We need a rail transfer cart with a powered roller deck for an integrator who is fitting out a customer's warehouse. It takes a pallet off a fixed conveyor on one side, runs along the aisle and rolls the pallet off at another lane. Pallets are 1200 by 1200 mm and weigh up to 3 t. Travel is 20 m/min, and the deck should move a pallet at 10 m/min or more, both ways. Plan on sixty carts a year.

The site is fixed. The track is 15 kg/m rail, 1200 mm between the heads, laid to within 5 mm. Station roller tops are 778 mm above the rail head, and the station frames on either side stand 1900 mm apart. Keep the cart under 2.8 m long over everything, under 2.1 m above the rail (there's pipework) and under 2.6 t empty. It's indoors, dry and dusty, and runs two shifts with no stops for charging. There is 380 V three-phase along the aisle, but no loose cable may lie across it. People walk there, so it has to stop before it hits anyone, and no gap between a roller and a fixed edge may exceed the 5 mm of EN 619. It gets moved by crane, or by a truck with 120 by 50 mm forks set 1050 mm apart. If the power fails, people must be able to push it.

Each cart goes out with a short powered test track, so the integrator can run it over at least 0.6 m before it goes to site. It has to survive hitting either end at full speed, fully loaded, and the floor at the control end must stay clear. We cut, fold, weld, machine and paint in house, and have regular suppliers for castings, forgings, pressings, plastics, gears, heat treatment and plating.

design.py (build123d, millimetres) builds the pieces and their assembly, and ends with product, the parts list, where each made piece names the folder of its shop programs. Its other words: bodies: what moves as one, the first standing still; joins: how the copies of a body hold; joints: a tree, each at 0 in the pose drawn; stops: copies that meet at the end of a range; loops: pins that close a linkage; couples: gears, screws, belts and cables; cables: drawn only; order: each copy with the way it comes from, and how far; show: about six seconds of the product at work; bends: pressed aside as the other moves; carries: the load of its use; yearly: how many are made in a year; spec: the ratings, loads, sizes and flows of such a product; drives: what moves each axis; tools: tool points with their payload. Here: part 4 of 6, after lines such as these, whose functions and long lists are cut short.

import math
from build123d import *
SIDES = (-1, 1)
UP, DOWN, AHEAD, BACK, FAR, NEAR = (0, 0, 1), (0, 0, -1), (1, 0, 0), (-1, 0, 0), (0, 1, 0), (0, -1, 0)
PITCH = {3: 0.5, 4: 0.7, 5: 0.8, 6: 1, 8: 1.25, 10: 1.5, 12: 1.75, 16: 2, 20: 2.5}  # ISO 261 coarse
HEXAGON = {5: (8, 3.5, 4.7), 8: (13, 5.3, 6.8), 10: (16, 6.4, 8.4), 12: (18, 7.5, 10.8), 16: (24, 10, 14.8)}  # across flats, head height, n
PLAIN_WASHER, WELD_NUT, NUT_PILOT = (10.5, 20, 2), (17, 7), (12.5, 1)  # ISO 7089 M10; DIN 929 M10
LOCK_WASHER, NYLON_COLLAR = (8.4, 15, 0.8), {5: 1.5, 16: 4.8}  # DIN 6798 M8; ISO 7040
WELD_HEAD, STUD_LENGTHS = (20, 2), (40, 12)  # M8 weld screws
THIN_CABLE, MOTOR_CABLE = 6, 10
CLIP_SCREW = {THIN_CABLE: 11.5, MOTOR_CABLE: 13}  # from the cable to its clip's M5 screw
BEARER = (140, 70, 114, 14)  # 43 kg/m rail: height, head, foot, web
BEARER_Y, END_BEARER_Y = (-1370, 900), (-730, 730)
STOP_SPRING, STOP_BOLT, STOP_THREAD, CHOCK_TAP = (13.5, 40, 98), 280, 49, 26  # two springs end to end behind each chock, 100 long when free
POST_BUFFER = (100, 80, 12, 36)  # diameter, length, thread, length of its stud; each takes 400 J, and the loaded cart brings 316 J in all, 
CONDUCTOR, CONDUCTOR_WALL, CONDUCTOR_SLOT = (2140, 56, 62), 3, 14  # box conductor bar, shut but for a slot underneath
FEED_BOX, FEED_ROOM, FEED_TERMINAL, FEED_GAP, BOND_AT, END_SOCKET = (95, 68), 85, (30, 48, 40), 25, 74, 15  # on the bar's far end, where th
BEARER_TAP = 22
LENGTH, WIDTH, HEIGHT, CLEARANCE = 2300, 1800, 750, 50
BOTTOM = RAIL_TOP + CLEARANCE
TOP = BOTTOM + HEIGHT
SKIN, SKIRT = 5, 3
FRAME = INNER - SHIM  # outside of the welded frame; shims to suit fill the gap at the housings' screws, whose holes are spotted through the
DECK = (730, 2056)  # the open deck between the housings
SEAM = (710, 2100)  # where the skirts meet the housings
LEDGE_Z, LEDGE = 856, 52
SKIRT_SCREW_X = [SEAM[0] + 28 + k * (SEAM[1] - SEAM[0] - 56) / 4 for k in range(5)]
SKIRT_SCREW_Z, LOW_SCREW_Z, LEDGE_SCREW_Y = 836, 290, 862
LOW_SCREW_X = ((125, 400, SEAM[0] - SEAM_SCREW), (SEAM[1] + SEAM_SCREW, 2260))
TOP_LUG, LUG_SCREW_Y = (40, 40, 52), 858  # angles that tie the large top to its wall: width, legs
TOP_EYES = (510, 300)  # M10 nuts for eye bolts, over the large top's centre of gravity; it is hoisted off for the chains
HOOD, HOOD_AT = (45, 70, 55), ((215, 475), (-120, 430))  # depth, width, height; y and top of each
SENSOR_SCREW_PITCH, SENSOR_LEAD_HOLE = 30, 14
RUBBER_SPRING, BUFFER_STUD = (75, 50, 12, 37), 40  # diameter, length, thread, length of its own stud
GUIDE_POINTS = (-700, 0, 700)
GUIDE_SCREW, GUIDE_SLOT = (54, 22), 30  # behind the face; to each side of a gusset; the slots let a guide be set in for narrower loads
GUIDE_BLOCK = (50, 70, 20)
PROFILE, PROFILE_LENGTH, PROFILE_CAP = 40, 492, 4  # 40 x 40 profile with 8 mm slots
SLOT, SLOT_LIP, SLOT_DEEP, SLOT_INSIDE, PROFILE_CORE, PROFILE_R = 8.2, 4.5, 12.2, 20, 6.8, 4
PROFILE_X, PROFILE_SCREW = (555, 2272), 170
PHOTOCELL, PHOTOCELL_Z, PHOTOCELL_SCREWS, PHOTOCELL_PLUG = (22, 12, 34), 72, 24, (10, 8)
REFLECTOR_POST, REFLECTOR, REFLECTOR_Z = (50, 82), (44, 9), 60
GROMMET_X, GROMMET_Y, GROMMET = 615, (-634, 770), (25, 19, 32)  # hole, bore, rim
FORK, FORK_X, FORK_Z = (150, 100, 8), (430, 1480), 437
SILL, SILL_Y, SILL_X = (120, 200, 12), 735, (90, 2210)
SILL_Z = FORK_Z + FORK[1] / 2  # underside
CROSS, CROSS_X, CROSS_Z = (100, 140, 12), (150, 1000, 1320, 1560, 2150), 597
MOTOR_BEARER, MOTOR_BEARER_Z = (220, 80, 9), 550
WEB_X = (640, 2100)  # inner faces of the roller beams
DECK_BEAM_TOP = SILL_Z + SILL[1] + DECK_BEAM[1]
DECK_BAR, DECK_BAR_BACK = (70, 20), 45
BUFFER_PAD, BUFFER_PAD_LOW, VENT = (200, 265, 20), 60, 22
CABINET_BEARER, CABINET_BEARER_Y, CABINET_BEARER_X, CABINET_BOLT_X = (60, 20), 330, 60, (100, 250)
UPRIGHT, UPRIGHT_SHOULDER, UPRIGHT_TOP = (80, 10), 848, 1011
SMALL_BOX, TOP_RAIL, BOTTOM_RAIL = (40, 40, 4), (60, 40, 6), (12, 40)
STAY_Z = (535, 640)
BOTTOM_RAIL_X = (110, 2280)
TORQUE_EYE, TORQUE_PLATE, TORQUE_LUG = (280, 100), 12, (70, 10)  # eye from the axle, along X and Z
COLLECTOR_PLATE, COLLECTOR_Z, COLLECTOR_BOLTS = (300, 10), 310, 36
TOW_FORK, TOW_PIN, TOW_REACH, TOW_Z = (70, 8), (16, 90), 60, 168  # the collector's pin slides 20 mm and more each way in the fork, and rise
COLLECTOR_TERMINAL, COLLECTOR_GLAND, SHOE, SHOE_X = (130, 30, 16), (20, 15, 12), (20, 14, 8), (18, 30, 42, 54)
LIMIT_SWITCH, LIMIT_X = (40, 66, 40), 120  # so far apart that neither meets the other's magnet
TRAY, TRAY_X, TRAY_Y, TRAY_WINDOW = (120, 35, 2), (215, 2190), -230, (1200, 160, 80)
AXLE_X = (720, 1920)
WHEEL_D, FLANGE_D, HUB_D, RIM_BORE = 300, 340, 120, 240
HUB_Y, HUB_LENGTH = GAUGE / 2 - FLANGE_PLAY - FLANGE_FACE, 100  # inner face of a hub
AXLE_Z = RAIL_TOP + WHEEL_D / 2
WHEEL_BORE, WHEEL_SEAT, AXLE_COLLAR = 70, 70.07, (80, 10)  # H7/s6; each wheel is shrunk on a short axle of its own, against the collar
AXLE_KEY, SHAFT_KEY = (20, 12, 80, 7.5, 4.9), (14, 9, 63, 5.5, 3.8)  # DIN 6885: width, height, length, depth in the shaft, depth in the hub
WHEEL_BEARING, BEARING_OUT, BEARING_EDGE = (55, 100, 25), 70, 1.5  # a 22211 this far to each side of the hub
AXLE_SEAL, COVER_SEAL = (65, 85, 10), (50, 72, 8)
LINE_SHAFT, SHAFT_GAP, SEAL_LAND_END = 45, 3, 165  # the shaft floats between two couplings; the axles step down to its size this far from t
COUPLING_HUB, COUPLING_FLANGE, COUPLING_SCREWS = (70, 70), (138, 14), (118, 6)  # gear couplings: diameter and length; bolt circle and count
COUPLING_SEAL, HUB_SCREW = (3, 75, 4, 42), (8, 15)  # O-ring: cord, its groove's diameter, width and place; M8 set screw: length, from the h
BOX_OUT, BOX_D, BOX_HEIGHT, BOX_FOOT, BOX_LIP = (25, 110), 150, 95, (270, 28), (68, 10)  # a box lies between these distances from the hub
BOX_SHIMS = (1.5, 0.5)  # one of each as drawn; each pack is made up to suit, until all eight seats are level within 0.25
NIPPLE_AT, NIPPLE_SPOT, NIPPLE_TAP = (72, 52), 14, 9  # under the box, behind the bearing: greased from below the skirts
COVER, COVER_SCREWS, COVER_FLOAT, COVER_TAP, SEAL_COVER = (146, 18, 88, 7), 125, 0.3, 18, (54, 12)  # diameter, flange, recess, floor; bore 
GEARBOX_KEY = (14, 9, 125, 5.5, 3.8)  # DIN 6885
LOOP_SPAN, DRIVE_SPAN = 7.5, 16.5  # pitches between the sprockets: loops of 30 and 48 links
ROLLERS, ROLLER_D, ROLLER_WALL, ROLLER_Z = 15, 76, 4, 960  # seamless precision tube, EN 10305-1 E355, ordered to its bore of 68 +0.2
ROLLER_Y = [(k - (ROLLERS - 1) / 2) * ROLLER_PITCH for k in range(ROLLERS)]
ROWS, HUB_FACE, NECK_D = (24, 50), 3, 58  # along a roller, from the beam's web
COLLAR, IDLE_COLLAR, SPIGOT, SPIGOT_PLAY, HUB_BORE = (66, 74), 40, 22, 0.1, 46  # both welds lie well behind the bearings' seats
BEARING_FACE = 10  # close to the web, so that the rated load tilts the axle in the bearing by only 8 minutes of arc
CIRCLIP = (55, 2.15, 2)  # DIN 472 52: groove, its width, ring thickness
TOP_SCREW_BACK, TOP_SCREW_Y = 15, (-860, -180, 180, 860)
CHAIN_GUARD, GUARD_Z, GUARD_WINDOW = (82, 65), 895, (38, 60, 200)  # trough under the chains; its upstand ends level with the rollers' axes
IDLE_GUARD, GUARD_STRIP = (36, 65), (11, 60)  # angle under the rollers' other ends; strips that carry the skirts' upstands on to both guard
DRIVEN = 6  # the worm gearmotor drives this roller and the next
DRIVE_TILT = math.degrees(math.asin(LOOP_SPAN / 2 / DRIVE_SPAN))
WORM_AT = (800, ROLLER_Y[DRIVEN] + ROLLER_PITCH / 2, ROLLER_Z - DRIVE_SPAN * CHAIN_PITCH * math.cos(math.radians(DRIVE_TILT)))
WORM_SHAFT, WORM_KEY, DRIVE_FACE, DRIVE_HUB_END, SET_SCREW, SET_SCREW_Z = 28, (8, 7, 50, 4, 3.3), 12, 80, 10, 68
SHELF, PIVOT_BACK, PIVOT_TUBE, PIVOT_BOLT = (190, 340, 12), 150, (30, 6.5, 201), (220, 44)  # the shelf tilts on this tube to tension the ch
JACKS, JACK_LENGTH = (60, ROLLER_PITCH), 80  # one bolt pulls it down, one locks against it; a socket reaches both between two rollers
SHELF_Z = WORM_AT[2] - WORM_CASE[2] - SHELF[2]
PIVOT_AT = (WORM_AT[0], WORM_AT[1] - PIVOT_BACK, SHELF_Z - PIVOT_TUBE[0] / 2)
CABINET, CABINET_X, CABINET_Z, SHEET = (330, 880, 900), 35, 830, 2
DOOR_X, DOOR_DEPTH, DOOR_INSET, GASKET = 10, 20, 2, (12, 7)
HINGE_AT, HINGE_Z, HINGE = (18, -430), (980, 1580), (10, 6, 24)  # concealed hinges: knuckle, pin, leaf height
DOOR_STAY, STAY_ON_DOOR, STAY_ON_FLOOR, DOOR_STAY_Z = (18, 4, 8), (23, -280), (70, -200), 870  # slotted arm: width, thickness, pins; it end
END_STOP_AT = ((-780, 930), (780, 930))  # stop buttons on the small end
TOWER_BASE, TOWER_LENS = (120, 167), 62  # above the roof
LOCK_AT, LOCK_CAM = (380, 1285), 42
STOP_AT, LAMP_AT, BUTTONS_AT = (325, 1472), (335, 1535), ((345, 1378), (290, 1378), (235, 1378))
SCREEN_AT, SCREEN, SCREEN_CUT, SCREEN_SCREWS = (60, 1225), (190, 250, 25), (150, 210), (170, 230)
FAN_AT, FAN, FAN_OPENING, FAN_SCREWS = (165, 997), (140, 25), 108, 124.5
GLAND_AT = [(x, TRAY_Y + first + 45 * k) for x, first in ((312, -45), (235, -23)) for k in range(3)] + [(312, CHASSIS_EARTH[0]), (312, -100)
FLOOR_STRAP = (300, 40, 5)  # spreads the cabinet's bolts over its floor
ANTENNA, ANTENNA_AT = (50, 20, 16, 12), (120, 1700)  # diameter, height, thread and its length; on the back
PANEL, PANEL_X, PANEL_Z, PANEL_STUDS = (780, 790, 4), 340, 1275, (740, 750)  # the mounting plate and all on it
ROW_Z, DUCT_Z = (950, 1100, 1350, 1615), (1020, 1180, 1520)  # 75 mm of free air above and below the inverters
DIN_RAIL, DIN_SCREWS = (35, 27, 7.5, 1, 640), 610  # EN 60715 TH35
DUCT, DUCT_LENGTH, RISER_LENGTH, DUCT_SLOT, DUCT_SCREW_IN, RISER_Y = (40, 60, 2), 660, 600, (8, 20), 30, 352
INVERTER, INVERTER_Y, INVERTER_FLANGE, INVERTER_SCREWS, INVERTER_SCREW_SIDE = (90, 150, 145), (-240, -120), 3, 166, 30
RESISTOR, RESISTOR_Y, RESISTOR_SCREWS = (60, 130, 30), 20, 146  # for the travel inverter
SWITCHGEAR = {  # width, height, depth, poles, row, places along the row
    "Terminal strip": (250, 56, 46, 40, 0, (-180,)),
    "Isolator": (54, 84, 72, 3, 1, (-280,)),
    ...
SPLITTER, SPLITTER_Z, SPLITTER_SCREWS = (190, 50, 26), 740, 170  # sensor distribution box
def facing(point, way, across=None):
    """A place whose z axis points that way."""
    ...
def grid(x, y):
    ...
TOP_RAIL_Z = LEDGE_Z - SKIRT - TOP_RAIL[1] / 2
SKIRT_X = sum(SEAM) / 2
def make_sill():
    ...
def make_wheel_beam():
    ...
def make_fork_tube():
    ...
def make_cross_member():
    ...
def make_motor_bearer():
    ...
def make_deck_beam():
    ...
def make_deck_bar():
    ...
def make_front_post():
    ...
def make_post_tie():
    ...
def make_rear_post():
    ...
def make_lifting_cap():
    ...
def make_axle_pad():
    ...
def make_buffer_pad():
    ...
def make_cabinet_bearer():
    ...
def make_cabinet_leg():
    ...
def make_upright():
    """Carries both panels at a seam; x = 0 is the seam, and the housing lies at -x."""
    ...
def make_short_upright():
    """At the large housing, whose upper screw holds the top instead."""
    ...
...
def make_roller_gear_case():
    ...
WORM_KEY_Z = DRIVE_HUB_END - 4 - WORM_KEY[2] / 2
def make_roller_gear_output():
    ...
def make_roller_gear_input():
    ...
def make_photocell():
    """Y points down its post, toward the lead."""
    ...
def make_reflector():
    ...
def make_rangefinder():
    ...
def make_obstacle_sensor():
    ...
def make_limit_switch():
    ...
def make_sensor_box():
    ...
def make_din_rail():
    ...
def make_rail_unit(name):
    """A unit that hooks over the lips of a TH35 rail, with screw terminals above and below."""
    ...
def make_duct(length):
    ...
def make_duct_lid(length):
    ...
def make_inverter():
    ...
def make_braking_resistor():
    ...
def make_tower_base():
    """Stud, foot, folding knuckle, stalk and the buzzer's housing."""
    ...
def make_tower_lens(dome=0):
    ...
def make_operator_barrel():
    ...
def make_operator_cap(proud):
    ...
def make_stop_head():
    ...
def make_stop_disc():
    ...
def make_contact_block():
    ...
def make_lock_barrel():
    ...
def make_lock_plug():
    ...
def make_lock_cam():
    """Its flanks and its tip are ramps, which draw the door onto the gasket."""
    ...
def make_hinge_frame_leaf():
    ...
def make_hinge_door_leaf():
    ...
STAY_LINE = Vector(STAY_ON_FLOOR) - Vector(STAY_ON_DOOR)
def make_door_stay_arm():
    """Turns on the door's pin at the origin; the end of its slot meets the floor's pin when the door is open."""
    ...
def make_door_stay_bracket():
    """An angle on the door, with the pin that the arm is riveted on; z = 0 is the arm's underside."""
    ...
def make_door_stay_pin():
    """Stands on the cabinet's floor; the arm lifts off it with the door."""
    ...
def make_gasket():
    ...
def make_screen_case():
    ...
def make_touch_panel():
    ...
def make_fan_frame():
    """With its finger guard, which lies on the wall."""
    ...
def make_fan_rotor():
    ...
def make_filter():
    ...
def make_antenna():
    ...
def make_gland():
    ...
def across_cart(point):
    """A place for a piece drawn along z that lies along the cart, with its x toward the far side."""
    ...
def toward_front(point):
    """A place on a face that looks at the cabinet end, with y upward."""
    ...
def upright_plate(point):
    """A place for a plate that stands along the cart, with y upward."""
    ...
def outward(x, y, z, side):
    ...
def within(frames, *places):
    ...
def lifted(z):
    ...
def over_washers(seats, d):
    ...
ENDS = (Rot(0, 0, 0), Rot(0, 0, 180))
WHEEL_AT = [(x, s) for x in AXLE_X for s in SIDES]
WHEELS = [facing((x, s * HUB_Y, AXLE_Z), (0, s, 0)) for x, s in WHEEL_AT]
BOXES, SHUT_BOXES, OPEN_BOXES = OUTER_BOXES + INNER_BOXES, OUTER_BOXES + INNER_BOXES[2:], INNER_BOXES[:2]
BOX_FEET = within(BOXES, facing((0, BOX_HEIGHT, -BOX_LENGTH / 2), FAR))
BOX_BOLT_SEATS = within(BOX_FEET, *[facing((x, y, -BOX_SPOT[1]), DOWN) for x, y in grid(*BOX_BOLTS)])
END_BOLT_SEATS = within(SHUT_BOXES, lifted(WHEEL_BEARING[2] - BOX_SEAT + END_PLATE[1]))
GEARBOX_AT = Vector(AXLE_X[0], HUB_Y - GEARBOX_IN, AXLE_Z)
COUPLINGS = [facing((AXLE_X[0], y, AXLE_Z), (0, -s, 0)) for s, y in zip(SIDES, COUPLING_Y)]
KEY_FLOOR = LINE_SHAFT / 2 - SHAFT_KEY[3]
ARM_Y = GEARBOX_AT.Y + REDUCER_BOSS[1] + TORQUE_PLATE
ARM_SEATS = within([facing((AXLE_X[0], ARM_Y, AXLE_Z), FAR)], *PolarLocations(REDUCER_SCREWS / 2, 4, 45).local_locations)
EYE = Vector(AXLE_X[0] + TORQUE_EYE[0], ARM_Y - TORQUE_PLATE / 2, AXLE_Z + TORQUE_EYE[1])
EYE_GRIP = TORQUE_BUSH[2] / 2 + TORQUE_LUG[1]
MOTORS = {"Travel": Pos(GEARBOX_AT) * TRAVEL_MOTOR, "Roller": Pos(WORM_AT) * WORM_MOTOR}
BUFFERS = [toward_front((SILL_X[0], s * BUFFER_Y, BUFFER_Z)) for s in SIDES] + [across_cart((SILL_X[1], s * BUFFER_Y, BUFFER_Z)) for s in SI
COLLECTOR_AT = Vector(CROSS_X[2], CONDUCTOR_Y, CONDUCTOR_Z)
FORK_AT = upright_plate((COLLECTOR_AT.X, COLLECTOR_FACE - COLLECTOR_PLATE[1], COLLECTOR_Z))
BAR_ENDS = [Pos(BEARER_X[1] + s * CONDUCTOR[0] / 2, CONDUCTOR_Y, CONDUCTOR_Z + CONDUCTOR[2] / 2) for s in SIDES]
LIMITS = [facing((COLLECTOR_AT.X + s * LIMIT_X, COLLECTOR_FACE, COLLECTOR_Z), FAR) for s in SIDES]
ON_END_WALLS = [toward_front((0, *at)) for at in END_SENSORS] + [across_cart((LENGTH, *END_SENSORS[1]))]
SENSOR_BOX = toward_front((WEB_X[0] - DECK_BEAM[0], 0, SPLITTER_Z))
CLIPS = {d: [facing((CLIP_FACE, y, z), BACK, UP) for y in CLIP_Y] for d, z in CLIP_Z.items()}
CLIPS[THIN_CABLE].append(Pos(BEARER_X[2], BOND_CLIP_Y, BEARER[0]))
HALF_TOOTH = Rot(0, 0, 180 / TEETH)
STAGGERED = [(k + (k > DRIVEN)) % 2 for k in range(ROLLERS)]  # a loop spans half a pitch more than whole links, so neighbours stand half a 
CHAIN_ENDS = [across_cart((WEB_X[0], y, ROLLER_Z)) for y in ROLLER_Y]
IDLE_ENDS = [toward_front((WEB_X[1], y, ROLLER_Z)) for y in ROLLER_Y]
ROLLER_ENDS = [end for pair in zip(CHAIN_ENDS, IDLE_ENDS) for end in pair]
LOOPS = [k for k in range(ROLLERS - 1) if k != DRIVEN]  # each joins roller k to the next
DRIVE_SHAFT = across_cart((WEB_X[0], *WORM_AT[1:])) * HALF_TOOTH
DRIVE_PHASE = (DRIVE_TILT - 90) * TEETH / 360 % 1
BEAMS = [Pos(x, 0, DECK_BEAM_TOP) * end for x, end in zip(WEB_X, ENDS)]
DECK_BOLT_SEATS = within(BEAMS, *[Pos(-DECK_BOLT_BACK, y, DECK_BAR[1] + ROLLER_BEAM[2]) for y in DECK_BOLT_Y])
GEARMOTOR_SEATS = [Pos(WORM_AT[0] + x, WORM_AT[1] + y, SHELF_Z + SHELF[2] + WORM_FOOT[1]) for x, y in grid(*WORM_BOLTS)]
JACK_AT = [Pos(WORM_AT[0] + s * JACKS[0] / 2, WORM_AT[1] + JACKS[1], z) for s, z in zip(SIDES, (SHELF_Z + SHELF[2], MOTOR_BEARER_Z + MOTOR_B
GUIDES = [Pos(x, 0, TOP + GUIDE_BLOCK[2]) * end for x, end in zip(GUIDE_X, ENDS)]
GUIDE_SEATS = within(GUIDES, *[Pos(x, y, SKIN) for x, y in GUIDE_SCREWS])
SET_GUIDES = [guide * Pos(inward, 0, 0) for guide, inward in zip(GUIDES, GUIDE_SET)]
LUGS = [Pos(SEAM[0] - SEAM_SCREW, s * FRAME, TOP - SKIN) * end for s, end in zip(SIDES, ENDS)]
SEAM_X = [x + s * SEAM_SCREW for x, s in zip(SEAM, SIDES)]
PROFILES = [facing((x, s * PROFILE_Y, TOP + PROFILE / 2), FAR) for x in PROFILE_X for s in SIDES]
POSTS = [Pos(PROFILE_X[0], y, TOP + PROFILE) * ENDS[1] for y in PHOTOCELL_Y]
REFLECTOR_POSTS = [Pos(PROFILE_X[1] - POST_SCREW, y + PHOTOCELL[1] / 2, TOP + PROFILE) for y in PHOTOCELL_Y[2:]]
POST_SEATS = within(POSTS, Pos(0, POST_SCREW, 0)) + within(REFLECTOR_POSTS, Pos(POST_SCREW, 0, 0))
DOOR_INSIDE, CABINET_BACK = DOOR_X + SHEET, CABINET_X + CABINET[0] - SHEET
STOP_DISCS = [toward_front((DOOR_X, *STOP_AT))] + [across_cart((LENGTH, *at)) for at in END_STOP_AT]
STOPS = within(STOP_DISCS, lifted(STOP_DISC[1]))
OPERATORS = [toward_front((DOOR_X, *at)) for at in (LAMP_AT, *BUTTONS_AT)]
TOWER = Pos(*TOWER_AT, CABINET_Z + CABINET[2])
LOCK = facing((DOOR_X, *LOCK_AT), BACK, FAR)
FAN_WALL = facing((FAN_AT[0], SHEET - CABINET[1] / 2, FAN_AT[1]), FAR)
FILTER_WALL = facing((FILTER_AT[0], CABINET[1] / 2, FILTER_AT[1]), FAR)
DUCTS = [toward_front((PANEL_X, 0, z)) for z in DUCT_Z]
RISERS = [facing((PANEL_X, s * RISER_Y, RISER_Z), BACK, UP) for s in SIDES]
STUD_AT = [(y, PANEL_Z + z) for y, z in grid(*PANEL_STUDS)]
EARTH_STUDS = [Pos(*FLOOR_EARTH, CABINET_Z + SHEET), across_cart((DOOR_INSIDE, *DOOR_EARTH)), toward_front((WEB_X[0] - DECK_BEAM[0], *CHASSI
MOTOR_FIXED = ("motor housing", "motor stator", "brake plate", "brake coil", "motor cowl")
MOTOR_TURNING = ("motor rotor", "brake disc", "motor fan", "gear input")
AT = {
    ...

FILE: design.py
    "Cabinet leg": [Pos(CROSS_X[0], s * CABINET_BEARER_Y, CROSS_Z + CROSS[1] / 2) for s in SIDES],
    "Cabinet bearer": [Pos(CABINET_BEARER_X, s * CABINET_BEARER_Y, CABINET_Z - CABINET_BEARER[1] / 2) for s in SIDES],
    "Stay": [outward(x, SILL_Y + SILL[0] / 2, z, s) for s in SIDES for x in SEAM for z in STAY_Z],
    "Short upright": [upright_plate((SEAM[0], s * (FRAME - UPRIGHT[1] / 2), BOTTOM)) for s in SIDES],
    "Upright": [Pos(SEAM[1], s * (FRAME - UPRIGHT[1] / 2), BOTTOM) * ENDS[1] * upright_plate((0, 0, 0)) for s in SIDES],

    "Top rail": [Pos(SKIRT_X, s * (FRAME - TOP_RAIL[0] / 2), TOP_RAIL_Z) * end for s, end in zip(SIDES, ENDS)],
    "Bottom rail": [Pos(BOTTOM_RAIL_X[0], s * (FRAME - BOTTOM_RAIL[0] / 2), LOW_SCREW_Z) for s in SIDES],
    "Torque lug": [upright_plate(EYE + (0, s * (EYE_GRIP - TORQUE_LUG[1] / 2), 0)) for s in SIDES],
    "Collector plate": [upright_plate((COLLECTOR_AT.X, COLLECTOR_FACE, COLLECTOR_Z))],
    "Cable tray": [Pos(TRAY_X[0], TRAY_Y, SILL_Z)],
    "Tray grommet": [Pos(TRAY_WINDOW[0], TRAY_Y, SILL_Z)],
    "Tray screw": [Pos(x, TRAY_Y, SILL_Z + TRAY[2]) for x in FORK_X],
    "Motor clip": CLIPS[MOTOR_CABLE],
    "Motor clip liner": CLIPS[MOTOR_CABLE],
    "Cable clip": CLIPS[THIN_CABLE],
    "Cable clip liner": CLIPS[THIN_CABLE],
    "Clip screw": [clip * Pos(CLIP_SCREW[d], 0, CLIP_LEGS) for d, clips in CLIPS.items() for clip in clips],
    # wheelsets
    "Drive axle": WHEELS[:1],
    "Motor axle": WHEELS[1:2],
    "Axle": WHEELS[2:],
    "Axle key": within(WHEELS, facing((WHEEL_BORE / 2 - AXLE_KEY[3], 0, HUB_LENGTH / 2), AHEAD, UP)),
    "Wheel": WHEELS,
    "Line shaft": [facing((AXLE_X[0], sum(COUPLING_Y) / 2, AXLE_Z), FAR)],
    "Shaft key": within(COUPLINGS, *[facing((KEY_FLOOR, 0, z), AHEAD, UP) for z in (-KEY_IN, SHAFT_GAP + KEY_IN)]),
    "Gearbox key": [facing(GEARBOX_AT + (KEY_FLOOR, 0, 0), AHEAD)],
    "Coupling half": COUPLINGS,
    "Coupling hub": COUPLINGS,
    "Coupling sleeve": COUPLINGS,
    "Coupling seal": within(COUPLINGS, lifted(COUPLING_SEAL[3])),
    "Coupling screw": within(COUPLINGS, *[Pos(x, y, COUPLING_FLANGE[1]) for x, y in COUPLING_BOLTS]),
    "Hub screw": within(COUPLINGS, *[facing((KEY_FLOOR + SHAFT_KEY[1] + HUB_SCREW[0], 0, z), AHEAD) for z in HUB_SCREW_Z]),
    "Axle box": BOXES,
    "Axle seal": within(BOXES, lifted(BOX_LIP[1] - BOX_LENGTH)),
    "Wheel bearing outer ring": within(BOXES, lifted(WHEEL_BEARING[2] / 2 - BOX_SEAT)),
    "Wheel bearing inner ring": within(BOXES, lifted(WHEEL_BEARING[2] / 2 - BOX_SEAT)),
    "End plate": within(SHUT_BOXES, lifted(WHEEL_BEARING[2] - BOX_SEAT)),
    "End washer": END_BOLT_SEATS,
    "End bolt": over_washers(END_BOLT_SEATS, 16),
    "Box cover": SHUT_BOXES,
    "Seal cover": OPEN_BOXES,
    "Cover seal": within(OPEN_BOXES, facing((0, 0, COVER[1]), DOWN)),
    "Cover screw": within(within(BOXES, lifted(COVER[1])), *PolarLocations(COVER_SCREWS / 2, 4, 45).local_locations),
    "Grease nipple": within(BOXES, facing((0, -NIPPLE_AT[0], -NIPPLE_AT[1]), NEAR)),
    "Shim": BOX_FEET,
    "Thin shim": within(BOX_FEET, lifted(BOX_SHIMS[0])),
    "Box washer": BOX_BOLT_SEATS,
    "Box bolt": over_washers(BOX_BOLT_SEATS, 16),
    # drives
    "Travel gear case": [Pos(GEARBOX_AT)],
    "Travel gear output": [facing(GEARBOX_AT, FAR)],
    "Travel encoder": [MOTORS["Travel"]],
    "Travel brake lever": [MOTORS["Travel"]],
    **{f"{drive} {part}": [place] for drive, place in MOTORS.items() for part in MOTOR_FIXED + MOTOR_TURNING},
    "Torque arm": [upright_plate((AXLE_X[0], ARM_Y, AXLE_Z))],
    "Arm washer": ARM_SEATS,
    "Arm screw": over_washers(ARM_SEATS, 12),
    "Torque bush": [upright_plate(EYE)],
    "Torque bolt": [facing(EYE + (0, EYE_GRIP, 0), FAR)],
    "Torque nut": [facing(EYE - (0, EYE_GRIP, 0), NEAR)],
    "Roller gear case": [Pos(WORM_AT)],
    "Roller gear output": [DRIVE_SHAFT],
    "Sprocket key": [DRIVE_SHAFT * facing((WORM_SHAFT / 2 - WORM_KEY[3], 0, WORM_KEY_Z), AHEAD, UP)],
    "Drive sprocket": [DRIVE_SHAFT],
    "Set screw": [DRIVE_SHAFT * facing((WORM_SHAFT / 2 - WORM_KEY[3] + WORM_KEY[1] + SET_SCREW, 0, SET_SCREW_Z), AHEAD)],
    "Motor shelf": [Pos(*WORM_AT[:2], SHELF_Z)],
    "Pivot tube": [across_cart(PIVOT_AT)],
    "Pivot bolt": [Pos(PIVOT_AT) * toward_front((-MOTOR_BEARER[0] / 2, 0, 0))],
    "Jack bolt": JACK_AT,
    "Gearmotor washer": GEARMOTOR_SEATS,
    "Gearmotor screw": over_washers(GEARMOTOR_SEATS, 10),
    # roller deck
    "Roller beam": within(BEAMS, lifted(DECK_BAR[1])),
    "Top bracket": within(BEAMS, *[upright_plate((0, y, DECK_BAR[1])) for y in TOP_SCREW_Y]),
    "Chain guard": [Pos(WEB_X[0], 0, GUARD_Z)],
    "Idle guard": [Pos(WEB_X[1], 0, GUARD_Z) * ENDS[1]],
    "Guard strip": [Pos(x, s * (FRAME - LEDGE + SKIRT / 2), UPSTAND_Z) * end for x, end in zip((WEB_X[0] + CHAIN_GUARD[0], WEB_X[1] - IDLE_GUARD[0]), ENDS) for s in SIDES],
    "Drive guard": [Pos(WEB_X[0], WORM_AT[1], GUARD_Z)],
    "Deck washer": DECK_BOLT_SEATS,
    "Deck bolt": over_washers(DECK_BOLT_SEATS, 12),
    "Roller tube": within(CHAIN_ENDS, lifted(COLLAR[1])),
    "Sprocket hub": [end * HALF_TOOTH if turned else end for end, turned in zip(CHAIN_ENDS, STAGGERED)],
    "Idle hub": IDLE_ENDS,
    "Roller bearing outer ring": within(ROLLER_ENDS, lifted(BEARING_FACE)),
    "Roller bearing inner ring": within(ROLLER_ENDS, lifted(BEARING_FACE)),
    "Circlip": within(ROLLER_ENDS, lifted(BEARING_FACE - CIRCLIP[2])),
    "Roller axle": CHAIN_ENDS,
    "Roller sleeve": ROLLER_ENDS,
    "Chain loop": [(toward_front if STAGGERED[k] else across_cart)((WEB_X[0] + ROWS[STAGGERED[k]], ROLLER_Y[k + STAGGERED[k]], ROLLER_Z)) for k in LOOPS],
    "Drive chain": [frame((WEB_X[0] + ROWS[k], ROLLER_Y[DRIVEN + k], ROLLER_Z)) * Rot(0, 0, DRIVE_TILT - 90) for k, frame in enumerate((across_cart, toward_front))],
    # skin
    "Large wall": [lifted(BOTTOM)],
    "Large top": [lifted(TOP - SKIN)],
    "Top lug": LUGS,
    "Lug screw": within(LUGS, Pos(0, FRAME - LUG_SCREW_Y, SKIN)),
    "Top screw": within(BEAMS, *[Pos(-TOP_SCREW_BACK, y, TOP - DECK_BEAM_TOP) for y in TOP_SCREW_Y]),
    "Eye nut": [facing((TOP_EYES[0], s * TOP_EYES[1], TOP - SKIN), DOWN) for s in SIDES],
    "Small wall": [lifted(BOTTOM)],
    "Small top": [lifted(TOP - SKIN)],
    "Comb": [across_cart((x, 0, ROLLER_Z)) for x in (DECK[0] - SKIN, DECK[1])],
    "Hood": [Pos(0, *at) for at in HOOD_AT] + [Pos(LENGTH, *HOOD_AT[1]) * ENDS[1]],
    "Near skirt": [Pos(0, -FRAME, BOTTOM)],
    "Far skirt": [Pos(0, FRAME, BOTTOM)],
    "Seam shim": [outward(x, FRAME, LOW_SCREW_Z, s) for s in SIDES for x in SEAM_X],
    "Rail shim": [outward(x, FRAME, LOW_SCREW_Z, s) for s in SIDES for low in LOW_SCREW_X for x in low if x not in SEAM_X],
    "Housing screw": [outward(x, HALF, z, s) for s in SIDES for screws in HOUSING_SCREWS for x, z in screws],
    "Skirt screw": [outward(x, FRAME + SKIRT, z, s) for s in SIDES for x, z in SKIRT_SCREWS],
    "Ledge screw": [Pos(x, s * LEDGE_SCREW_Y, LEDGE_Z) for s in SIDES for x in SKIRT_SCREW_X[1:-1]],
    "Guide block": within(GUIDES, *[Pos(-GUIDE_SCREW[0], y, -GUIDE_BLOCK[2]) for y in GUIDE_POINTS]),
    "Guide foot": SET_GUIDES,
    "Guide face": within(SET_GUIDES, lifted(SKIN)),
    "Gusset": within(SET_GUIDES, *[upright_plate((-SKIN, y, SKIN)) for y in GUIDE_POINTS]),
    "Guide washer": GUIDE_SEATS,
    "Guide screw": within(GUIDE_SEATS, lifted(PLAIN_WASHER[2])),
    "Rubber spring": within(BUFFERS, lifted(BUFFER_PAD[2])),
    "Buffer stud": within(BUFFERS, lifted(BUFFER_PAD[2] + RUBBER_SPRING[1] - RUBBER_SPRING[2] + BUFFER_STUD)),
    "Buffer stem": within(BUFFERS, lifted(BUFFER_PAD[2] + RUBBER_SPRING[1])),
    # sensors and collector
    "Sensor rail": PROFILES,
    "Profile cap": within(PROFILES, *[facing((0, 0, s * PROFILE_LENGTH / 2), (0, 0, s)) for s in SIDES]),
    "Rail nut": [facing((x, y, TOP + SLOT_LIP), DOWN, FAR) for x in PROFILE_X for y in PROFILE_SCREWS],
    "Rail screw": [facing((x, y, TOP - SKIN), DOWN) for x in PROFILE_X for y in PROFILE_SCREWS],
    "Post nut": within(POST_SEATS, facing((0, 0, -SLOT_LIP), UP, FAR)),
    "Post screw": within(POST_SEATS, lifted(SKIN)),
    "Sensor post": POSTS,
    "Photocell": within(POSTS, facing((0, 0, PHOTOCELL_Z), NEAR, BACK)),
    "Photocell screw": within(POSTS, *[facing((0, SKIN, PHOTOCELL_Z + s * PHOTOCELL_SCREWS / 2), FAR) for s in SIDES]),
    "Reflector post": REFLECTOR_POSTS,
    "Reflector": within(REFLECTOR_POSTS, toward_front((0, 0, REFLECTOR_Z))),
    "Reflector screw": within(REFLECTOR_POSTS, *[across_cart((SKIN, s * SENSOR_SCREW_PITCH / 2, REFLECTOR_Z)) for s in SIDES]),
    "Grommet": [Pos(GROMMET_X, y, TOP) for y in GROMMET_Y],
    "Rangefinder": ON_END_WALLS[:1],
    "Obstacle sensor": ON_END_WALLS[1:],
    "Sensor screw": within(ON_END_WALLS, *[facing((s * SENSOR_SCREW_PITCH / 2, 0, -SKIN), DOWN) for s in SIDES]),
    "Sensor box": [SENSOR_BOX],
    "Sensor box screw": [SENSOR_BOX * Pos(s * SPLITTER_SCREWS / 2, 0, SPLITTER[2]) for s in SIDES],
    "Collector": [Pos(COLLECTOR_AT)],
    "Collector terminal": [Pos(COLLECTOR_AT + (0, 0, TERMINAL_Z))],
    "Collector shoe": [Pos(COLLECTOR_AT + (x, side * SHOE_Y, z)) for x, side, z in SHOES],
    "Tow fork": [FORK_AT],
    "Collector screw": [FORK_AT * Pos(s * COLLECTOR_BOLTS / 2, 0, TOW_FORK[1]) for s in SIDES],
    "Limit switch": LIMITS,
    "Limit switch screw": within(LIMITS, *[Pos(0, s * SENSOR_SCREW_PITCH / 2, LIMIT_SWITCH[2]) for s in SIDES]),
    # cabinet
    "Cabinet floor": [Pos(CABINET_X, 0, CABINET_Z)],
    "Cabinet shell": [Pos(CABINET_X, 0, CABINET_Z + SHEET)],
    "Cabinet roof": [Pos(CABINET_X, 0, CABINET_Z + CABINET[2]) * Rot(180, 0, 0)],
    "Floor strap": [Pos(CABINET_X + CABINET[0] / 2, s * CABINET_BEARER_Y, CABINET_Z + SHEET) for s in SIDES],
    "Cabinet bolt": [Pos(x, s * CABINET_BEARER_Y, CABINET_Z + SHEET + FLOOR_STRAP[2]) for x in CABINET_BOLT_X for s in SIDES],
    "Gasket": [across_cart((CABINET_X - GASKET[1], 0, DOOR_Z))],
    "Hinge frame leaf": [Pos(*HINGE_AT, z) for z in HINGE_Z],
    "Hinge door leaf": [Pos(*HINGE_AT, z) for z in HINGE_Z],
    "Door": [across_cart((DOOR_X, 0, DOOR_Z))],
    "Door stay bracket": [Pos(*STAY_ON_DOOR, DOOR_STAY_Z)],
    "Door stay arm": [facing((*STAY_ON_DOOR, DOOR_STAY_Z), UP, STAY_LINE)],
    "Door stay pin": [Pos(*STAY_ON_FLOOR, DOOR_STAY_Z)],
    "Lock barrel": [LOCK],
    "Lock plug": [LOCK],
    "Lock cam": [LOCK],
    "Stop disc": STOP_DISCS,
    "Stop barrel": STOPS,
    "Stop head": STOPS,
    "Lamp barrel": OPERATORS[:1],
    "Lamp lens": OPERATORS[:1],
    "Button barrel": OPERATORS[1:],
    "Button cap": OPERATORS[1:],
    "Panel nut": [across_cart((DOOR_INSIDE, *at)) for at in (STOP_AT, LAMP_AT, *BUTTONS_AT, LOCK_AT)] + [toward_front((LENGTH - SKIN, *at)) for at in END_STOP_AT] + [TOWER * facing((0, 0, -SHEET), DOWN)],
    "Contact block": STOPS + OPERATORS,
    "Tower base": [TOWER],
    **{f"{colour} lens": [TOWER * lifted(TOWER_BASE[1] + k * TOWER_LENS)] for k, colour in enumerate(("Green", "Yellow", "Red"))},
    "Screen case": [toward_front((DOOR_X, *SCREEN_AT))],
    "Touch panel": [toward_front((DOOR_X, *SCREEN_AT))],
    "Screen screw": [across_cart((DOOR_INSIDE, SCREEN_AT[0] + y, SCREEN_AT[1] + z)) for y, z in grid(*SCREEN_SCREWS)],
    "Fan frame": [FAN_WALL],
    "Fan rotor": [FAN_WALL],
    "Fan screw": [FAN_WALL * facing((x, y, -SHEET), DOWN) for x, y in grid(FAN_SCREWS, FAN_SCREWS)],
    "Filter": [FILTER_WALL],
    "Filter screw": [FILTER_WALL * facing((x, y, -SHEET), DOWN) for x, y in grid(FAN_SCREWS, FAN_SCREWS)],
    "Gland": [facing((x, y, CABINET_Z), DOWN) for x, y in GLAND_AT] + within(BAR_ENDS[1:], facing((FEED_BOX[0], 0, 0), AHEAD), facing((BOND_AT, 0, -FEED_UNDER), DOWN)),
    "Gland nut": [Pos(x, y, CABINET_Z + SHEET) for x, y in GLAND_AT],
    "Antenna": [across_cart((CABINET_BACK + SHEET, *ANTENNA_AT))],
    "Antenna nut": [toward_front((CABINET_BACK, *ANTENNA_AT))],
    "Weld stud": [toward_front((CABINET_BACK, *at)) for at in STUD_AT],
    "Earth stud": EARTH_STUDS,
    "Lock washer": within(EARTH_STUDS, lifted(WELD_HEAD[1])),
    "Earth nut": within(EARTH_STUDS, lifted(WELD_HEAD[1] + LOCK_WASHER[2])),
    "Plate nut": [across_cart((x, *at)) for x in (PANEL_X + PANEL[2], PANEL_X - HEXAGON[8][2]) for at in STUD_AT],
    "Mounting plate": [across_cart((PANEL_X, 0, PANEL_Z))],
    "DIN rail": [toward_front((PANEL_X, 0, z)) for z in DIN_Z],
    **{name: [toward_front((PANEL_X, y, ROW_Z[row])) for y in places] for name, (*_, row, places) in SWITCHGEAR.items()},
    "Inverter": [toward_front((PANEL_X, y, ROW_Z[2])) for y in INVERTER_Y],
    "Braking resistor": [toward_front((PANEL_X, RESISTOR_Y, ROW_Z[2]))],
    "Duct": DUCTS,
    "Duct lid": DUCTS,
    "Riser": RISERS,
    "Riser lid": RISERS,
    "Plate screw": [toward_front((PANEL_X - under, *at)) for under, places in ((DIN_RAIL[3], DIN_SCREW_AT), (DUCT[2], DUCT_SCREW_AT), (INVERTER_FLANGE, INVERTER_SCREW_AT), (0, [EARTH_AT])) for at in places],
}


def placed(piece, name):
    return [place * piece for place in AT[name]]


if __name__ == "__main__":
    assembly = Compound(children=[
        *placed(make_bearer(*BEARER_Y), "Bearer"),  # Bearer
        *placed(make_end_bearer(), "End bearer"),  # End bearer
        *placed(make_running_rail(), "Running rail"),  # Running rail
        *placed(make_wheel_stop(), "Wheel stop"),  # Wheel stop
        *placed(make_stop_spring(), "Stop spring"),  # Stop spring
        *placed(make_stop_chock(), "Stop chock"),  # Stop chock
        *placed(make_hexagon_bolt(12, STOP_BOLT), "Stop bolt"),  # Stop bolt
        *placed(make_buffer_post(), "Buffer post"),  # Buffer post
        *placed(make_post_pad(), "Post pad"),  # Post pad
        *placed(make_post_buffer(), "Post buffer"),  # Post buffer
        *placed(make_conductor_hanger(), "Conductor hanger"),  # Conductor hanger
        *placed(make_conductor_housing(), "Conductor housing"),  # Conductor housing
        *placed(make_conductor(), "Conductor"),  # Conductor
        *placed(make_conductor_cap(), "Conductor cap"),  # Conductor cap
        *placed(make_feed_box(), "Feed box"),  # Feed box
        *placed(make_terminal_block(*FEED_TERMINAL), "Feed terminal"),  # Feed terminal
        *placed(make_cap_screw(8, 20), "Conductor screw"),  # Conductor screw
        *placed(make_target_rail(), "Target rail"),  # Target rail
        *placed(make_cap_screw(8, 20), "Target screw"),  # Target screw
        *placed(make_switching_magnet(), "Switching magnet"),  # Switching magnet
        *placed(make_cap_screw(5, 25), "Magnet screw"),  # Magnet screw
        *placed(make_lock_nut(5), "Magnet nut"),  # Magnet nut
        *placed(make_mains_plug(), "Mains plug"),  # Mains plug
        *placed(make_fork_tube(), "Fork tube"),  # Fork tube
        *placed(make_sill(), "Sill"),  # Sill
        *placed(make_cross_member(), "Cross member"),  # Cross member
        *placed(make_wheel_beam(), "Wheel beam"),  # Wheel beam
        *placed(make_motor_bearer(), "Motor bearer"),  # Motor bearer
        *placed(make_deck_beam(), "Deck beam"),  # Deck beam
        *placed(make_deck_bar(), "Deck bar"),  # Deck bar
        *placed(make_front_post(), "Front post"),  # Front post
        *placed(make_post_tie(), "Post tie"),  # Post tie
        *placed(make_rear_post(), "Rear post"),  # Rear post
        *placed(make_lifting_cap(), "Lifting cap"),  # Lifting cap
        *placed(make_axle_pad(), "Axle pad"),  # Axle pad
        *placed(make_dowel(), "Dowel"),  # Dowel
        *placed(make_buffer_pad(), "Buffer pad"),  # Buffer pad
        *placed(make_cabinet_leg(), "Cabinet leg"),  # Cabinet leg
        *placed(make_cabinet_bearer(), "Cabinet bearer"),  # Cabinet bearer
        *placed(make_stay(), "Stay"),  # Stay
        *placed(make_short_upright(), "Short upright"),  # Short upright
        *placed(make_upright(), "Upright"),  # Upright
        *placed(make_top_rail(), "Top rail"),  # Top rail
        *placed(make_bottom_rail(), "Bottom rail"),  # Bottom rail
        *placed(make_torque_lug(), "Torque lug"),  # Torque lug
        *placed(make_collector_plate(), "Collector plate"),  # Collector plate
        *placed(make_cable_tray(), "Cable tray"),  # Cable tray
        *placed(make_tray_grommet(), "Tray grommet"),  # Tray grommet
        *placed(make_button_screw(12), "Tray screw"),  # Tray screw
        *placed(make_clip_band(MOTOR_CABLE), "Motor clip"),  # Motor clip
        *placed(make_clip_liner(MOTOR_CABLE), "Motor clip liner"),  # Motor clip liner
        *placed(make_clip_band(THIN_CABLE), "Cable clip"),  # Cable clip
        *placed(make_clip_liner(THIN_CABLE), "Cable clip liner"),  # Cable clip liner
        *placed(make_pan_screw(5, 12), "Clip screw"),  # Clip screw
        *placed(make_drive_axle(), "Drive axle"),  # Drive axle
        *placed(make_motor_axle(), "Motor axle"),  # Motor axle
        *placed(make_axle(), "Axle"),  # Axle
        *placed(make_key(*AXLE_KEY[:3]), "Axle key"),  # Axle key
        *placed(make_wheel(), "Wheel"),  # Wheel
        *placed(make_line_shaft(), "Line shaft"),  # Line shaft
        *placed(make_key(*SHAFT_KEY[:3]), "Shaft key"),  # Shaft key
        *placed(make_key(*GEARBOX_KEY[:3]), "Gearbox key"),  # Gearbox key
        *placed(make_coupling_half(), "Coupling half"),  # Coupling half
        *placed(make_coupling_hub(), "Coupling hub"),  # Coupling hub
        *placed(make_coupling_sleeve(), "Coupling sleeve"),  # Coupling sleeve
        *placed(make_coupling_seal(), "Coupling seal"),  # Coupling seal
        *placed(make_cap_screw(8, 25), "Coupling screw"),  # Coupling screw
        *placed(make_set_screw(8, HUB_SCREW[0]), "Hub screw"),  # Hub screw
        *placed(make_axle_box(), "Axle box"),  # Axle box
        *placed(make_shaft_seal(*AXLE_SEAL), "Axle seal"),  # Axle seal
        *placed(make_wheel_bearing_outer_ring(), "Wheel bearing outer ring"),  # Wheel bearing outer ring
        *placed(make_wheel_bearing_inner_ring(), "Wheel bearing inner ring"),  # Wheel bearing inner ring
        *placed(make_end_plate(), "End plate"),  # End plate
        *placed(make_spring_washer(16), "End washer"),  # End washer
        *placed(make_hexagon_bolt(16, 35), "End bolt"),  # End bolt
        *placed(make_box_cover(), "Box cover"),  # Box cover
        *placed(make_seal_cover(), "Seal cover"),  # Seal cover
        *placed(make_shaft_seal(*COVER_SEAL), "Cover seal"),  # Cover seal
        *placed(make_cap_screw(8, 30), "Cover screw"),  # Cover screw
        *placed(make_grease_nipple(), "Grease nipple"),  # Grease nipple
        *placed(make_shim(), "Shim"),  # Shim
        *placed(make_thin_shim(), "Thin shim"),  # Thin shim
        *placed(make_spring_washer(16), "Box washer"),  # Box washer
        *placed(make_hexagon_bolt(16, 45), "Box bolt"),  # Box bolt
        *placed(make_travel_gear_case(), "Travel gear case"),  # Travel gear case
        *placed(make_travel_gear_output(), "Travel gear output"),  # Travel gear output
        *placed(make_encoder(), "Travel encoder"),  # Travel encoder
        *placed(make_motor_housing(), "Travel motor housing"),  # Travel motor housing
        *placed(make_motor_stator(), "Travel motor stator"),  # Travel motor stator

        *placed(make_brake_plate(), "Travel brake plate"),  # Travel brake plate
        *placed(make_brake_coil(), "Travel brake coil"),  # Travel brake coil
        *placed(make_brake_lever(), "Travel brake lever"),  # Travel brake lever
        *placed(make_slotted_cowl(), "Travel motor cowl"),  # Travel motor cowl
        *placed(make_motor_rotor(), "Travel motor rotor"),  # Travel motor rotor
        *placed(make_brake_disc(), "Travel brake disc"),  # Travel brake disc
        *placed(make_motor_fan(), "Travel motor fan"),  # Travel motor fan
        *placed(make_travel_gear_input(), "Travel gear input"),  # Travel gear input
        *placed(make_motor_housing(), "Roller motor housing"),  # Roller motor housing
        *placed(make_motor_stator(), "Roller motor stator"),  # Roller motor stator
        *placed(make_brake_plate(), "Roller brake plate"),  # Roller brake plate
        *placed(make_brake_coil(), "Roller brake coil"),  # Roller brake coil
        *placed(make_motor_cowl(), "Roller motor cowl"),  # Roller motor cowl
        *placed(make_motor_rotor(), "Roller motor rotor"),  # Roller motor rotor
        *placed(make_brake_disc(), "Roller brake disc"),  # Roller brake disc
        *placed(make_motor_fan(), "Roller motor fan"),  # Roller motor fan
        *placed(make_roller_gear_input(), "Roller gear input"),  # Roller gear input
        *placed(make_torque_arm(), "Torque arm"),  # Torque arm
        *placed(make_spring_washer(12), "Arm washer"),  # Arm washer
        *placed(make_cap_screw(12, 30), "Arm screw"),  # Arm screw
        *placed(make_torque_bush(), "Torque bush"),  # Torque bush
        *placed(make_hexagon_bolt(16, 80), "Torque bolt"),  # Torque bolt
        *placed(make_lock_nut(16), "Torque nut"),  # Torque nut
        *placed(make_roller_gear_case(), "Roller gear case"),  # Roller gear case
        *placed(make_roller_gear_output(), "Roller gear output"),  # Roller gear output
        *placed(make_key(*WORM_KEY[:3]), "Sprocket key"),  # Sprocket key
        *placed(make_drive_sprocket(), "Drive sprocket"),  # Drive sprocket
        *placed(make_set_screw(6, SET_SCREW), "Set screw"),  # Set screw
        *placed(make_motor_shelf(), "Motor shelf"),  # Motor shelf
        *placed(make_pivot_tube(), "Pivot tube"),  # Pivot tube
        *placed(make_hexagon_bolt(16, PIVOT_BOLT[0]), "Pivot bolt"),  # Pivot bolt
        *placed(make_hexagon_bolt(12, JACK_LENGTH), "Jack bolt"),  # Jack bolt
        *placed(make_spring_washer(10), "Gearmotor washer"),  # Gearmotor washer
        *placed(make_cap_screw(10, 25), "Gearmotor screw"),  # Gearmotor screw
        *placed(make_roller_beam(), "Roller beam"),  # Roller beam
        *placed(make_top_bracket(), "Top bracket"),  # Top bracket
        *placed(make_chain_guard(), "Chain guard"),  # Chain guard
        *placed(make_idle_guard(), "Idle guard"),  # Idle guard
        *placed(make_guard_strip(), "Guard strip"),  # Guard strip
        *placed(make_drive_guard(), "Drive guard"),  # Drive guard
        *placed(make_spring_washer(12), "Deck washer"),  # Deck washer
        *placed(make_hexagon_bolt(12, 25), "Deck bolt"),  # Deck bolt
        *placed(make_roller_tube(), "Roller tube"),  # Roller tube
        *placed(make_sprocket_hub(), "Sprocket hub"),  # Sprocket hub
        *placed(make_idle_hub(), "Idle hub"),  # Idle hub
        *placed(make_roller_bearing_outer_ring(), "Roller bearing outer ring"),  # Roller bearing outer ring
        *placed(make_roller_bearing_inner_ring(), "Roller bearing inner ring"),  # Roller bearing inner ring
        *placed(make_circlip(), "Circlip"),  # Circlip
        *placed(make_roller_axle(), "Roller axle"),  # Roller axle
        *placed(make_roller_sleeve(), "Roller sleeve"),  # Roller sleeve
        *placed(make_chain(LOOP_SPAN), "Chain loop"),  # Chain loop
        *placed(make_chain(DRIVE_SPAN, DRIVE_PHASE), "Drive chain"),  # Drive chain
        *placed(make_large_wall(), "Large wall"),  # Large wall
        *placed(make_large_top(), "Large top"),  # Large top
        *placed(make_top_lug(), "Top lug"),  # Top lug
        *placed(make_button_screw(12), "Lug screw"),  # Lug screw
        *placed(make_button_screw(20, 10), "Top screw"),  # Top screw
        *placed(make_weld_nut(), "Eye nut"),  # Eye nut
        *placed(make_small_wall(), "Small wall"),  # Small wall
        *placed(make_small_top(), "Small top"),  # Small top
        *placed(make_comb(), "Comb"),  # Comb
        *placed(make_hood(), "Hood"),  # Hood
        *placed(make_near_skirt(), "Near skirt"),  # Near skirt
        *placed(make_far_skirt(), "Far skirt"),  # Far skirt
        *placed(make_seam_shim(), "Seam shim"),  # Seam shim
        *placed(make_rail_shim(), "Rail shim"),  # Rail shim
        *placed(make_button_screw(16), "Housing screw"),  # Housing screw
        *placed(make_button_screw(12), "Skirt screw"),  # Skirt screw
        *placed(make_button_screw(12), "Ledge screw"),  # Ledge screw
        *placed(make_guide_block(), "Guide block"),  # Guide block
        *placed(make_guide_foot(), "Guide foot"),  # Guide foot
        *placed(make_guide_face(), "Guide face"),  # Guide face
        *placed(make_gusset(), "Gusset"),  # Gusset
        *placed(make_plain_washer(), "Guide washer"),  # Guide washer
        *placed(make_hexagon_bolt(10, 25), "Guide screw"),  # Guide screw
        *placed(make_rubber_spring(), "Rubber spring"),  # Rubber spring
        *placed(make_buffer_stud(), "Buffer stud"),  # Buffer stud
        *placed(make_buffer_stem(), "Buffer stem"),  # Buffer stem
        *placed(make_sensor_rail(), "Sensor rail"),  # Sensor rail
        *placed(make_profile_cap(), "Profile cap"),  # Profile cap
        *placed(make_slot_nut(), "Rail nut"),  # Rail nut
        *placed(make_button_screw(16), "Rail screw"),  # Rail screw
        *placed(make_slot_nut(), "Post nut"),  # Post nut
        *placed(make_button_screw(16), "Post screw"),  # Post screw
        *placed(make_sensor_post(), "Sensor post"),  # Sensor post
        *placed(make_photocell(), "Photocell"),  # Photocell
        *placed(make_pan_screw(3, 12), "Photocell screw"),  # Photocell screw
        *placed(make_reflector_post(), "Reflector post"),  # Reflector post
        *placed(make_reflector(), "Reflector"),  # Reflector
        *placed(make_pan_screw(3, 12), "Reflector screw"),  # Reflector screw
        *placed(make_grommet(), "Grommet"),  # Grommet
        *placed(make_rangefinder(), "Rangefinder"),  # Rangefinder
        *placed(make_obstacle_sensor(), "Obstacle sensor"),  # Obstacle sensor
        *placed(make_cap_screw(5, 16), "Sensor screw"),  # Sensor screw
        *placed(make_sensor_box(), "Sensor box"),  # Sensor box
        *placed(make_cap_screw(5, 35), "Sensor box screw"),  # Sensor box screw
        *placed(make_collector(), "Collector"),  # Collector
        *placed(make_terminal_block(*COLLECTOR_TERMINAL), "Collector terminal"),  # Collector terminal
        *placed(make_collector_shoe(), "Collector shoe"),  # Collector shoe
        *placed(make_tow_fork(), "Tow fork"),  # Tow fork
        *placed(make_cap_screw(8, 20), "Collector screw"),  # Collector screw
        *placed(make_limit_switch(), "Limit switch"),  # Limit switch
        *placed(make_cap_screw(5, 50), "Limit switch screw"),  # Limit switch screw
        *placed(make_cabinet_floor(), "Cabinet floor"),  # Cabinet floor
        *placed(make_cabinet_shell(), "Cabinet shell"),  # Cabinet shell
        *placed(make_cabinet_roof(), "Cabinet roof"),  # Cabinet roof
        *placed(make_floor_strap(), "Floor strap"),  # Floor strap
        *placed(make_hexagon_bolt(8, 20), "Cabinet bolt"),  # Cabinet bolt
        *placed(make_gasket(), "Gasket"),  # Gasket
        *placed(make_hinge_frame_leaf(), "Hinge frame leaf"),  # Hinge frame leaf
        *placed(make_hinge_door_leaf(), "Hinge door leaf"),  # Hinge door leaf
        *placed(make_door(), "Door"),  # Door
        *placed(make_door_stay_bracket(), "Door stay bracket"),  # Door stay bracket
        *placed(make_door_stay_arm(), "Door stay arm"),  # Door stay arm
        *placed(make_door_stay_pin(), "Door stay pin"),  # Door stay pin
        *placed(make_lock_barrel(), "Lock barrel"),  # Lock barrel
        *placed(make_lock_plug(), "Lock plug"),  # Lock plug
        *placed(make_lock_cam(), "Lock cam"),  # Lock cam
        *placed(make_stop_disc(), "Stop disc"),  # Stop disc
        *placed(make_operator_barrel(), "Stop barrel"),  # Stop barrel
        *placed(make_stop_head(), "Stop head"),  # Stop head
        *placed(make_operator_barrel(), "Lamp barrel"),  # Lamp barrel
        *placed(make_operator_cap(6), "Lamp lens"),  # Lamp lens
        *placed(make_operator_barrel(), "Button barrel"),  # Button barrel
        *placed(make_operator_cap(1), "Button cap"),  # Button cap
        *placed(make_nut(22, 27, 4), "Panel nut"),  # Panel nut
        *placed(make_contact_block(), "Contact block"),  # Contact block
        *placed(make_tower_base(), "Tower base"),  # Tower base
        *placed(make_tower_lens(), "Green lens"),  # Green lens
        *placed(make_tower_lens(), "Yellow lens"),  # Yellow lens
        *placed(make_tower_lens(6), "Red lens"),  # Red lens
        *placed(make_screen_case(), "Screen case"),  # Screen case
        *placed(make_touch_panel(), "Touch panel"),  # Touch panel
        *placed(make_pan_screw(4, 10), "Screen screw"),  # Screen screw
        *placed(make_fan_frame(), "Fan frame"),  # Fan frame
        *placed(make_fan_rotor(), "Fan rotor"),  # Fan rotor
        *placed(make_pan_screw(4, 10), "Fan screw"),  # Fan screw
        *placed(make_filter(), "Filter"),  # Filter
        *placed(make_pan_screw(4, 10), "Filter screw"),  # Filter screw
        *placed(make_gland(), "Gland"),  # Gland
        *placed(make_nut(20, 24, 4), "Gland nut"),  # Gland nut
        *placed(make_antenna(), "Antenna"),  # Antenna
        *placed(make_nut(16, 20, 4), "Antenna nut"),  # Antenna nut
        *placed(make_weld_stud(STUD_LENGTHS[0]), "Weld stud"),  # Weld stud
        *placed(make_weld_stud(STUD_LENGTHS[1]), "Earth stud"),  # Earth stud
        *placed(make_lock_washer(), "Lock washer"),  # Lock washer
        *placed(make_nut(8), "Earth nut"),  # Earth nut
        *placed(make_nut(8), "Plate nut"),  # Plate nut
        *placed(make_mounting_plate(), "Mounting plate"),  # Mounting plate
        *placed(make_din_rail(), "DIN rail"),  # DIN rail
        *placed(make_rail_unit("Terminal strip"), "Terminal strip"),  # Terminal strip
        *placed(make_rail_unit("Isolator"), "Isolator"),  # Isolator
        *placed(make_rail_unit("Contactor"), "Contactor"),  # Contactor
        *placed(make_rail_unit("Breaker"), "Breaker"),  # Breaker
        *placed(make_rail_unit("Brake relay"), "Brake relay"),  # Brake relay
        *placed(make_rail_unit("Power supply"), "Power supply"),  # Power supply
        *placed(make_rail_unit("PLC"), "PLC"),  # PLC
        *placed(make_rail_unit("Safety relay"), "Safety relay"),  # Safety relay
        *placed(make_rail_unit("Radio link"), "Radio link"),  # Radio link
        *placed(make_rail_unit("Travel monitor"), "Travel monitor"),  # Travel monitor
        *placed(make_inverter(), "Inverter"),  # Inverter
        *placed(make_braking_resistor(), "Braking resistor"),  # Braking resistor
        *placed(make_duct(DUCT_LENGTH), "Duct"),  # Duct
        *placed(make_duct_lid(DUCT_LENGTH), "Duct lid"),  # Duct lid
        *placed(make_duct(RISER_LENGTH), "Riser"),  # Riser
        *placed(make_duct_lid(RISER_LENGTH), "Riser lid"),  # Riser lid
        *placed(make_pan_screw(4, 8), "Plate screw"),  # Plate screw
    ])


# ================================================================ the product
def all_of(*names):
    return [f"{name}-{k + 1}" for name in names for k in range(len(AT[name]))]


def share(name, part, parts):
    """The copies of a piece that fall to one of several equal groups."""
    size = len(AT[name]) // parts
    return all_of(name)[part * size : (part + 1) * size]


def where(test, *names):
    """The copies of these pieces whose place passes a test."""
    return [c for name in names for c, place in zip(all_of(name), AT[name]) if test(place.position)]


def at_wheel(k, *names, side=0):
    """The copies that stand by one wheel, or only those on its outer (1) or inner (-1) side."""
    x, s = WHEEL_AT[k]
    return where(lambda p: abs(p.X - x) < WHEEL_D / 2 and s * p.Y > 0 and side * (s * p.Y - HUB_Y - HUB_LENGTH / 2) >= 0, *names)


def in_door(p):
    return p.X < CABINET_X


def in_small_end(p):
    return p.X > DECK[1]


def made(finish, *names, material="mild steel S235", **more):
    return {name: {"folder": name.lower().replace(" ", "_"), "material": material, "finish": finish, **more} for name in names}


def bought(title, *names, material=None, finish=None, **more):
    return {name: {"bought": title, **({"material": material, "finish": finish or material} if material else {}), **more} for name in names}


def thread(d, start, end, male=False, pitch=None):
    return {"male": male, "d": d, "pitch": pitch or PITCH[d], "from": list(start), "to": list(end)}


def tapped(d, depth, points):
    return [thread(d, (x, y, 0), (x, y, depth)) for x, y in points]


def pair(pitch):
    return [(s * pitch / 2, 0) for s in SIDES]


ORANGE, DARK, LIGHT, ZINC, STEEL, BLACK = "#ee2e05 paint", "#3c3f42 paint", "#d4d6d8 paint", "zinc steel", "steel", "black plastic"
MOTOR_BLUE, GREY_PLASTIC, RUST, RAIL_BROWN = "#33597a paint", "#9a9da0 plastic", "#6b4430 paint", "#5a4a42 paint"
CHASSIS = ("Fork tube", "Sill", "Cross member", "Wheel beam", "Motor bearer", "Deck beam", "Deck bar", "Front post", "Post tie", "Rear post", "Lifting cap", "Axle pad", "Buffer pad", "Cabinet leg", "Cabinet bearer",
           "Stay", "Short upright", "Upright", "Top rail", "Bottom rail", "Torque lug", "Collector plate")
GEARMOTORS = {
    "Travel": "brake motor 80 B5, 380 V 0.75 kW, with safety encoder and latching hand release, on a helical-bevel gearbox 66:1, hollow shaft 45",
    "Roller": "brake motor 80 B5, 380 V 0.75 kW, on a worm gearbox size 75, 30:1, shaft 28",
}
GEARMOTOR_PARTS = {
    "motor housing": ("aluminium A380", MOTOR_BLUE), "motor stator": ("electrical steel M400-50A", "copper"), "motor rotor": ("steel C45", STEEL), "brake disc": ("steel C45", STEEL),
    "brake plate": ("steel C45", ZINC), "brake coil": ("mild steel S235", ZINC), "motor fan": ("PP", BLACK), "motor cowl": ("steel DC01", MOTOR_BLUE),
    "gear case": ("cast iron", MOTOR_BLUE), "gear input": ("case-hardening steel 16MnCr5", STEEL), "gear output": ("case-hardening steel 16MnCr5", STEEL),
}
SWITCHGEAR_SOLD = {
    "Terminal strip": ("terminal strip, 40 ways of 4 mm2 with earth terminals, 500 V 32 A", 500),
    "Isolator": ("isolator switch, three poles, 400 V 25 A", 260),
    "Contactor": ("safety contactor, three poles and a mirror contact, 400 V 12 A, coil 24 V", 480),
    "Breaker": ("circuit breaker C6, three poles, 400 V 6 A", 360),
    "Brake relay": ("brake relay with rectifier, 400 V 1 A, coil 24 V", 120),
    "Power supply": ("power supply 380 V to 24 V 5 A", 700),
    "PLC": ("PLC 24 V, 14 inputs, 10 outputs, RS-485 and Ethernet", 420),
    "Safety relay": ("safety relay 24 V, two two-channel inputs, monitored reset, contactor feedback and a status output", 260),
    "Radio link": ("radio link 24 V with Ethernet", 240),
    "Travel monitor": ("safety controller 24 V 5 W with encoder input for safe speed, direction and standstill, 12 inputs, 4 safe outputs, 4 signal outputs and RS-485", 450),
}
BUTTON_THREAD = [thread(22, (0, 0, 0), (0, 0, -14), male=True, pitch=1)]
BAR_SOLD, COLLECTOR_SOLD = "enclosed conductor bar with its slot underneath, four poles, 380 V 40 A", "current collector trolley, two sprung shoes a pole, 380 V 25 A"
TOWER_SOLD = "signal tower 50 mm on a folding foot, LED 24 V 4 W, three colours and a buzzer"
FLEXIBLE_HALF = "flexible half of a gear coupling, crowned teeth, 1 degree, packed with grease, bore 45, 900 N m"
CLIP_SOLD = {name: f"P-clip {d} mm, band 12 wide, rubber-lined steel, M5" for name, d in (("Motor clip", MOTOR_CABLE), ("Cable clip", THIN_CABLE))}
HUB_THREADS = [thread(8, (COUPLING_HUB[0] / 2, 0, z), (LINE_SHAFT / 2 + SHAFT_KEY[4], 0, z)) for z in HUB_SCREW_Z]

PIECES = {
    **made(DARK, *CHASSIS, "Torque arm", "Motor shelf", "Pivot tube", "Roller beam", "Top bracket", "Chain guard", "Idle guard", "Guard strip", "Drive guard", "Guide block"),
    **made(ORANGE, "Large wall", "Large top", "Top lug", "Small wall", "Small top", "Comb", "Hood", "Near skirt", "Far skirt", "Guide foot", "Guide face", "Gusset"),
    **made(RAIL_BROWN, "Wheel stop", "Stop chock", "Buffer post", "Post pad"),
    **made(DARK, "Wheel", material="alloy steel 42CrMo4"),
    **made(DARK, "Axle box", material="cast steel"),
    **made(STEEL, "Drive axle", "Motor axle", "Axle", "Line shaft", "Roller axle", material="steel C45"),
    **made("blackened steel", "Drive sprocket", "Box cover", "Seal cover", "Roller sleeve", "End plate", material="steel C45"),
    **made("blackened steel", "Buffer stem", material="steel C45", threads=[thread(RUBBER_SPRING[2], (0, 0, 0), (0, 0, BUFFER_TAP))]),
    **made(ZINC, "Floor strap", "Tow fork"),
    **made(ZINC, "Sprocket hub", material="steel C45"),
    **made(ZINC, "Roller tube", "Idle hub", "Sensor post", "Reflector post", material="structural steel S355"),
    **made(ZINC, "Cable tray", "Target rail", "Mounting plate", "Shim", "Thin shim", "Seam shim", "Rail shim", material="galvanised steel DX51D"),
    **made("aluminium", "Sensor rail", material="aluminium 6063-T6"),
    **made(LIGHT, "Cabinet floor", "Cabinet shell", "Cabinet roof", "Door", material="steel DC01"),
    **bought("railway rail 43 kg/m", "Bearer", "End bearer", material="steel C45", finish=RUST,
             threads=[thread(8, (0, y, BEARER[0]), (0, y, BEARER[0] - BEARER_TAP)) for y in BEARER_HOLES]),
    **bought("light rail 15 kg/m", "Running rail", material="steel C45", finish=RAIL_BROWN),
    **bought("polyurethane spring ISO 10069, 40 x 100, bore 13.5, 90 Shore A", "Stop spring", material="TPU", finish="#8a2a1a plastic"),
    **bought("rubber crane buffer 100 x 80 with an M12 stud, 400 J", "Post buffer", material="rubber NR", finish="black rubber", grams=900, threads=[thread(POST_BUFFER[2], (0, 0, 0), (0, 0, -POST_BUFFER[3]), male=True)]),
    **bought(BAR_SOLD, "Conductor housing", material="PVC", finish="#55585a plastic"),
    **bought(BAR_SOLD, "Conductor", material="copper"),
    **bought(BAR_SOLD, "Feed box", material="PVC", finish="#55585a plastic",
             threads=[thread(20, (FEED_BOX[0], 0, 0), (FEED_ROOM, 0, 0), pitch=1.5), thread(20, (BOND_AT, 0, -FEED_UNDER), (BOND_AT, 0, 2 * CONDUCTOR_WALL - FEED_UNDER), pitch=1.5)]),
    **bought(BAR_SOLD, "Feed terminal", material="PA6 V0", finish=GREY_PLASTIC),
    **bought("clip-on end cap for the conductor bar", "Conductor cap", material="PVC", finish="#55585a plastic"),
    **bought("clip hanger on a foot, for the conductor bar", "Conductor hanger", material="mild steel S235", finish=ZINC),
    **bought(COLLECTOR_SOLD, "Collector", material="PA6-GF30", finish=BLACK),
    **bought(COLLECTOR_SOLD, "Collector terminal", material="PA6 V0", finish=GREY_PLASTIC),
    **bought(COLLECTOR_SOLD, "Collector shoe", material="phosphor bronze"),
    **bought("switching magnet 60 x 20 x 15, potted, range 30", "Switching magnet", material="PBT-GF30", finish=BLACK, grams=60),
    **bought("mains plug IEC 60309, 400 V 16 A, three phases and earth", "Mains plug", material="PA6", finish="#c01818 plastic"),
    # drives and running gear
    **{f"{drive} {part}": {"bought": title, "material": material, "finish": finish} for drive, title in GEARMOTORS.items() for part, (material, finish) in GEARMOTOR_PARTS.items()},
    **bought(GEARMOTORS["Travel"], "Travel encoder", material="aluminium 6061-T6", finish="aluminium", grams=300),
    **bought(GEARMOTORS["Travel"], "Travel brake lever", material="mild steel S235", finish=ZINC),
    **bought("spherical roller bearing 22211, 55 x 100 x 25", "Wheel bearing outer ring", "Wheel bearing inner ring", material="bearing steel 100Cr6", finish=STEEL),
    **bought("shaft seal DIN 3760 A 65 x 85 x 10", "Axle seal", material="rubber NBR", finish="black rubber"),
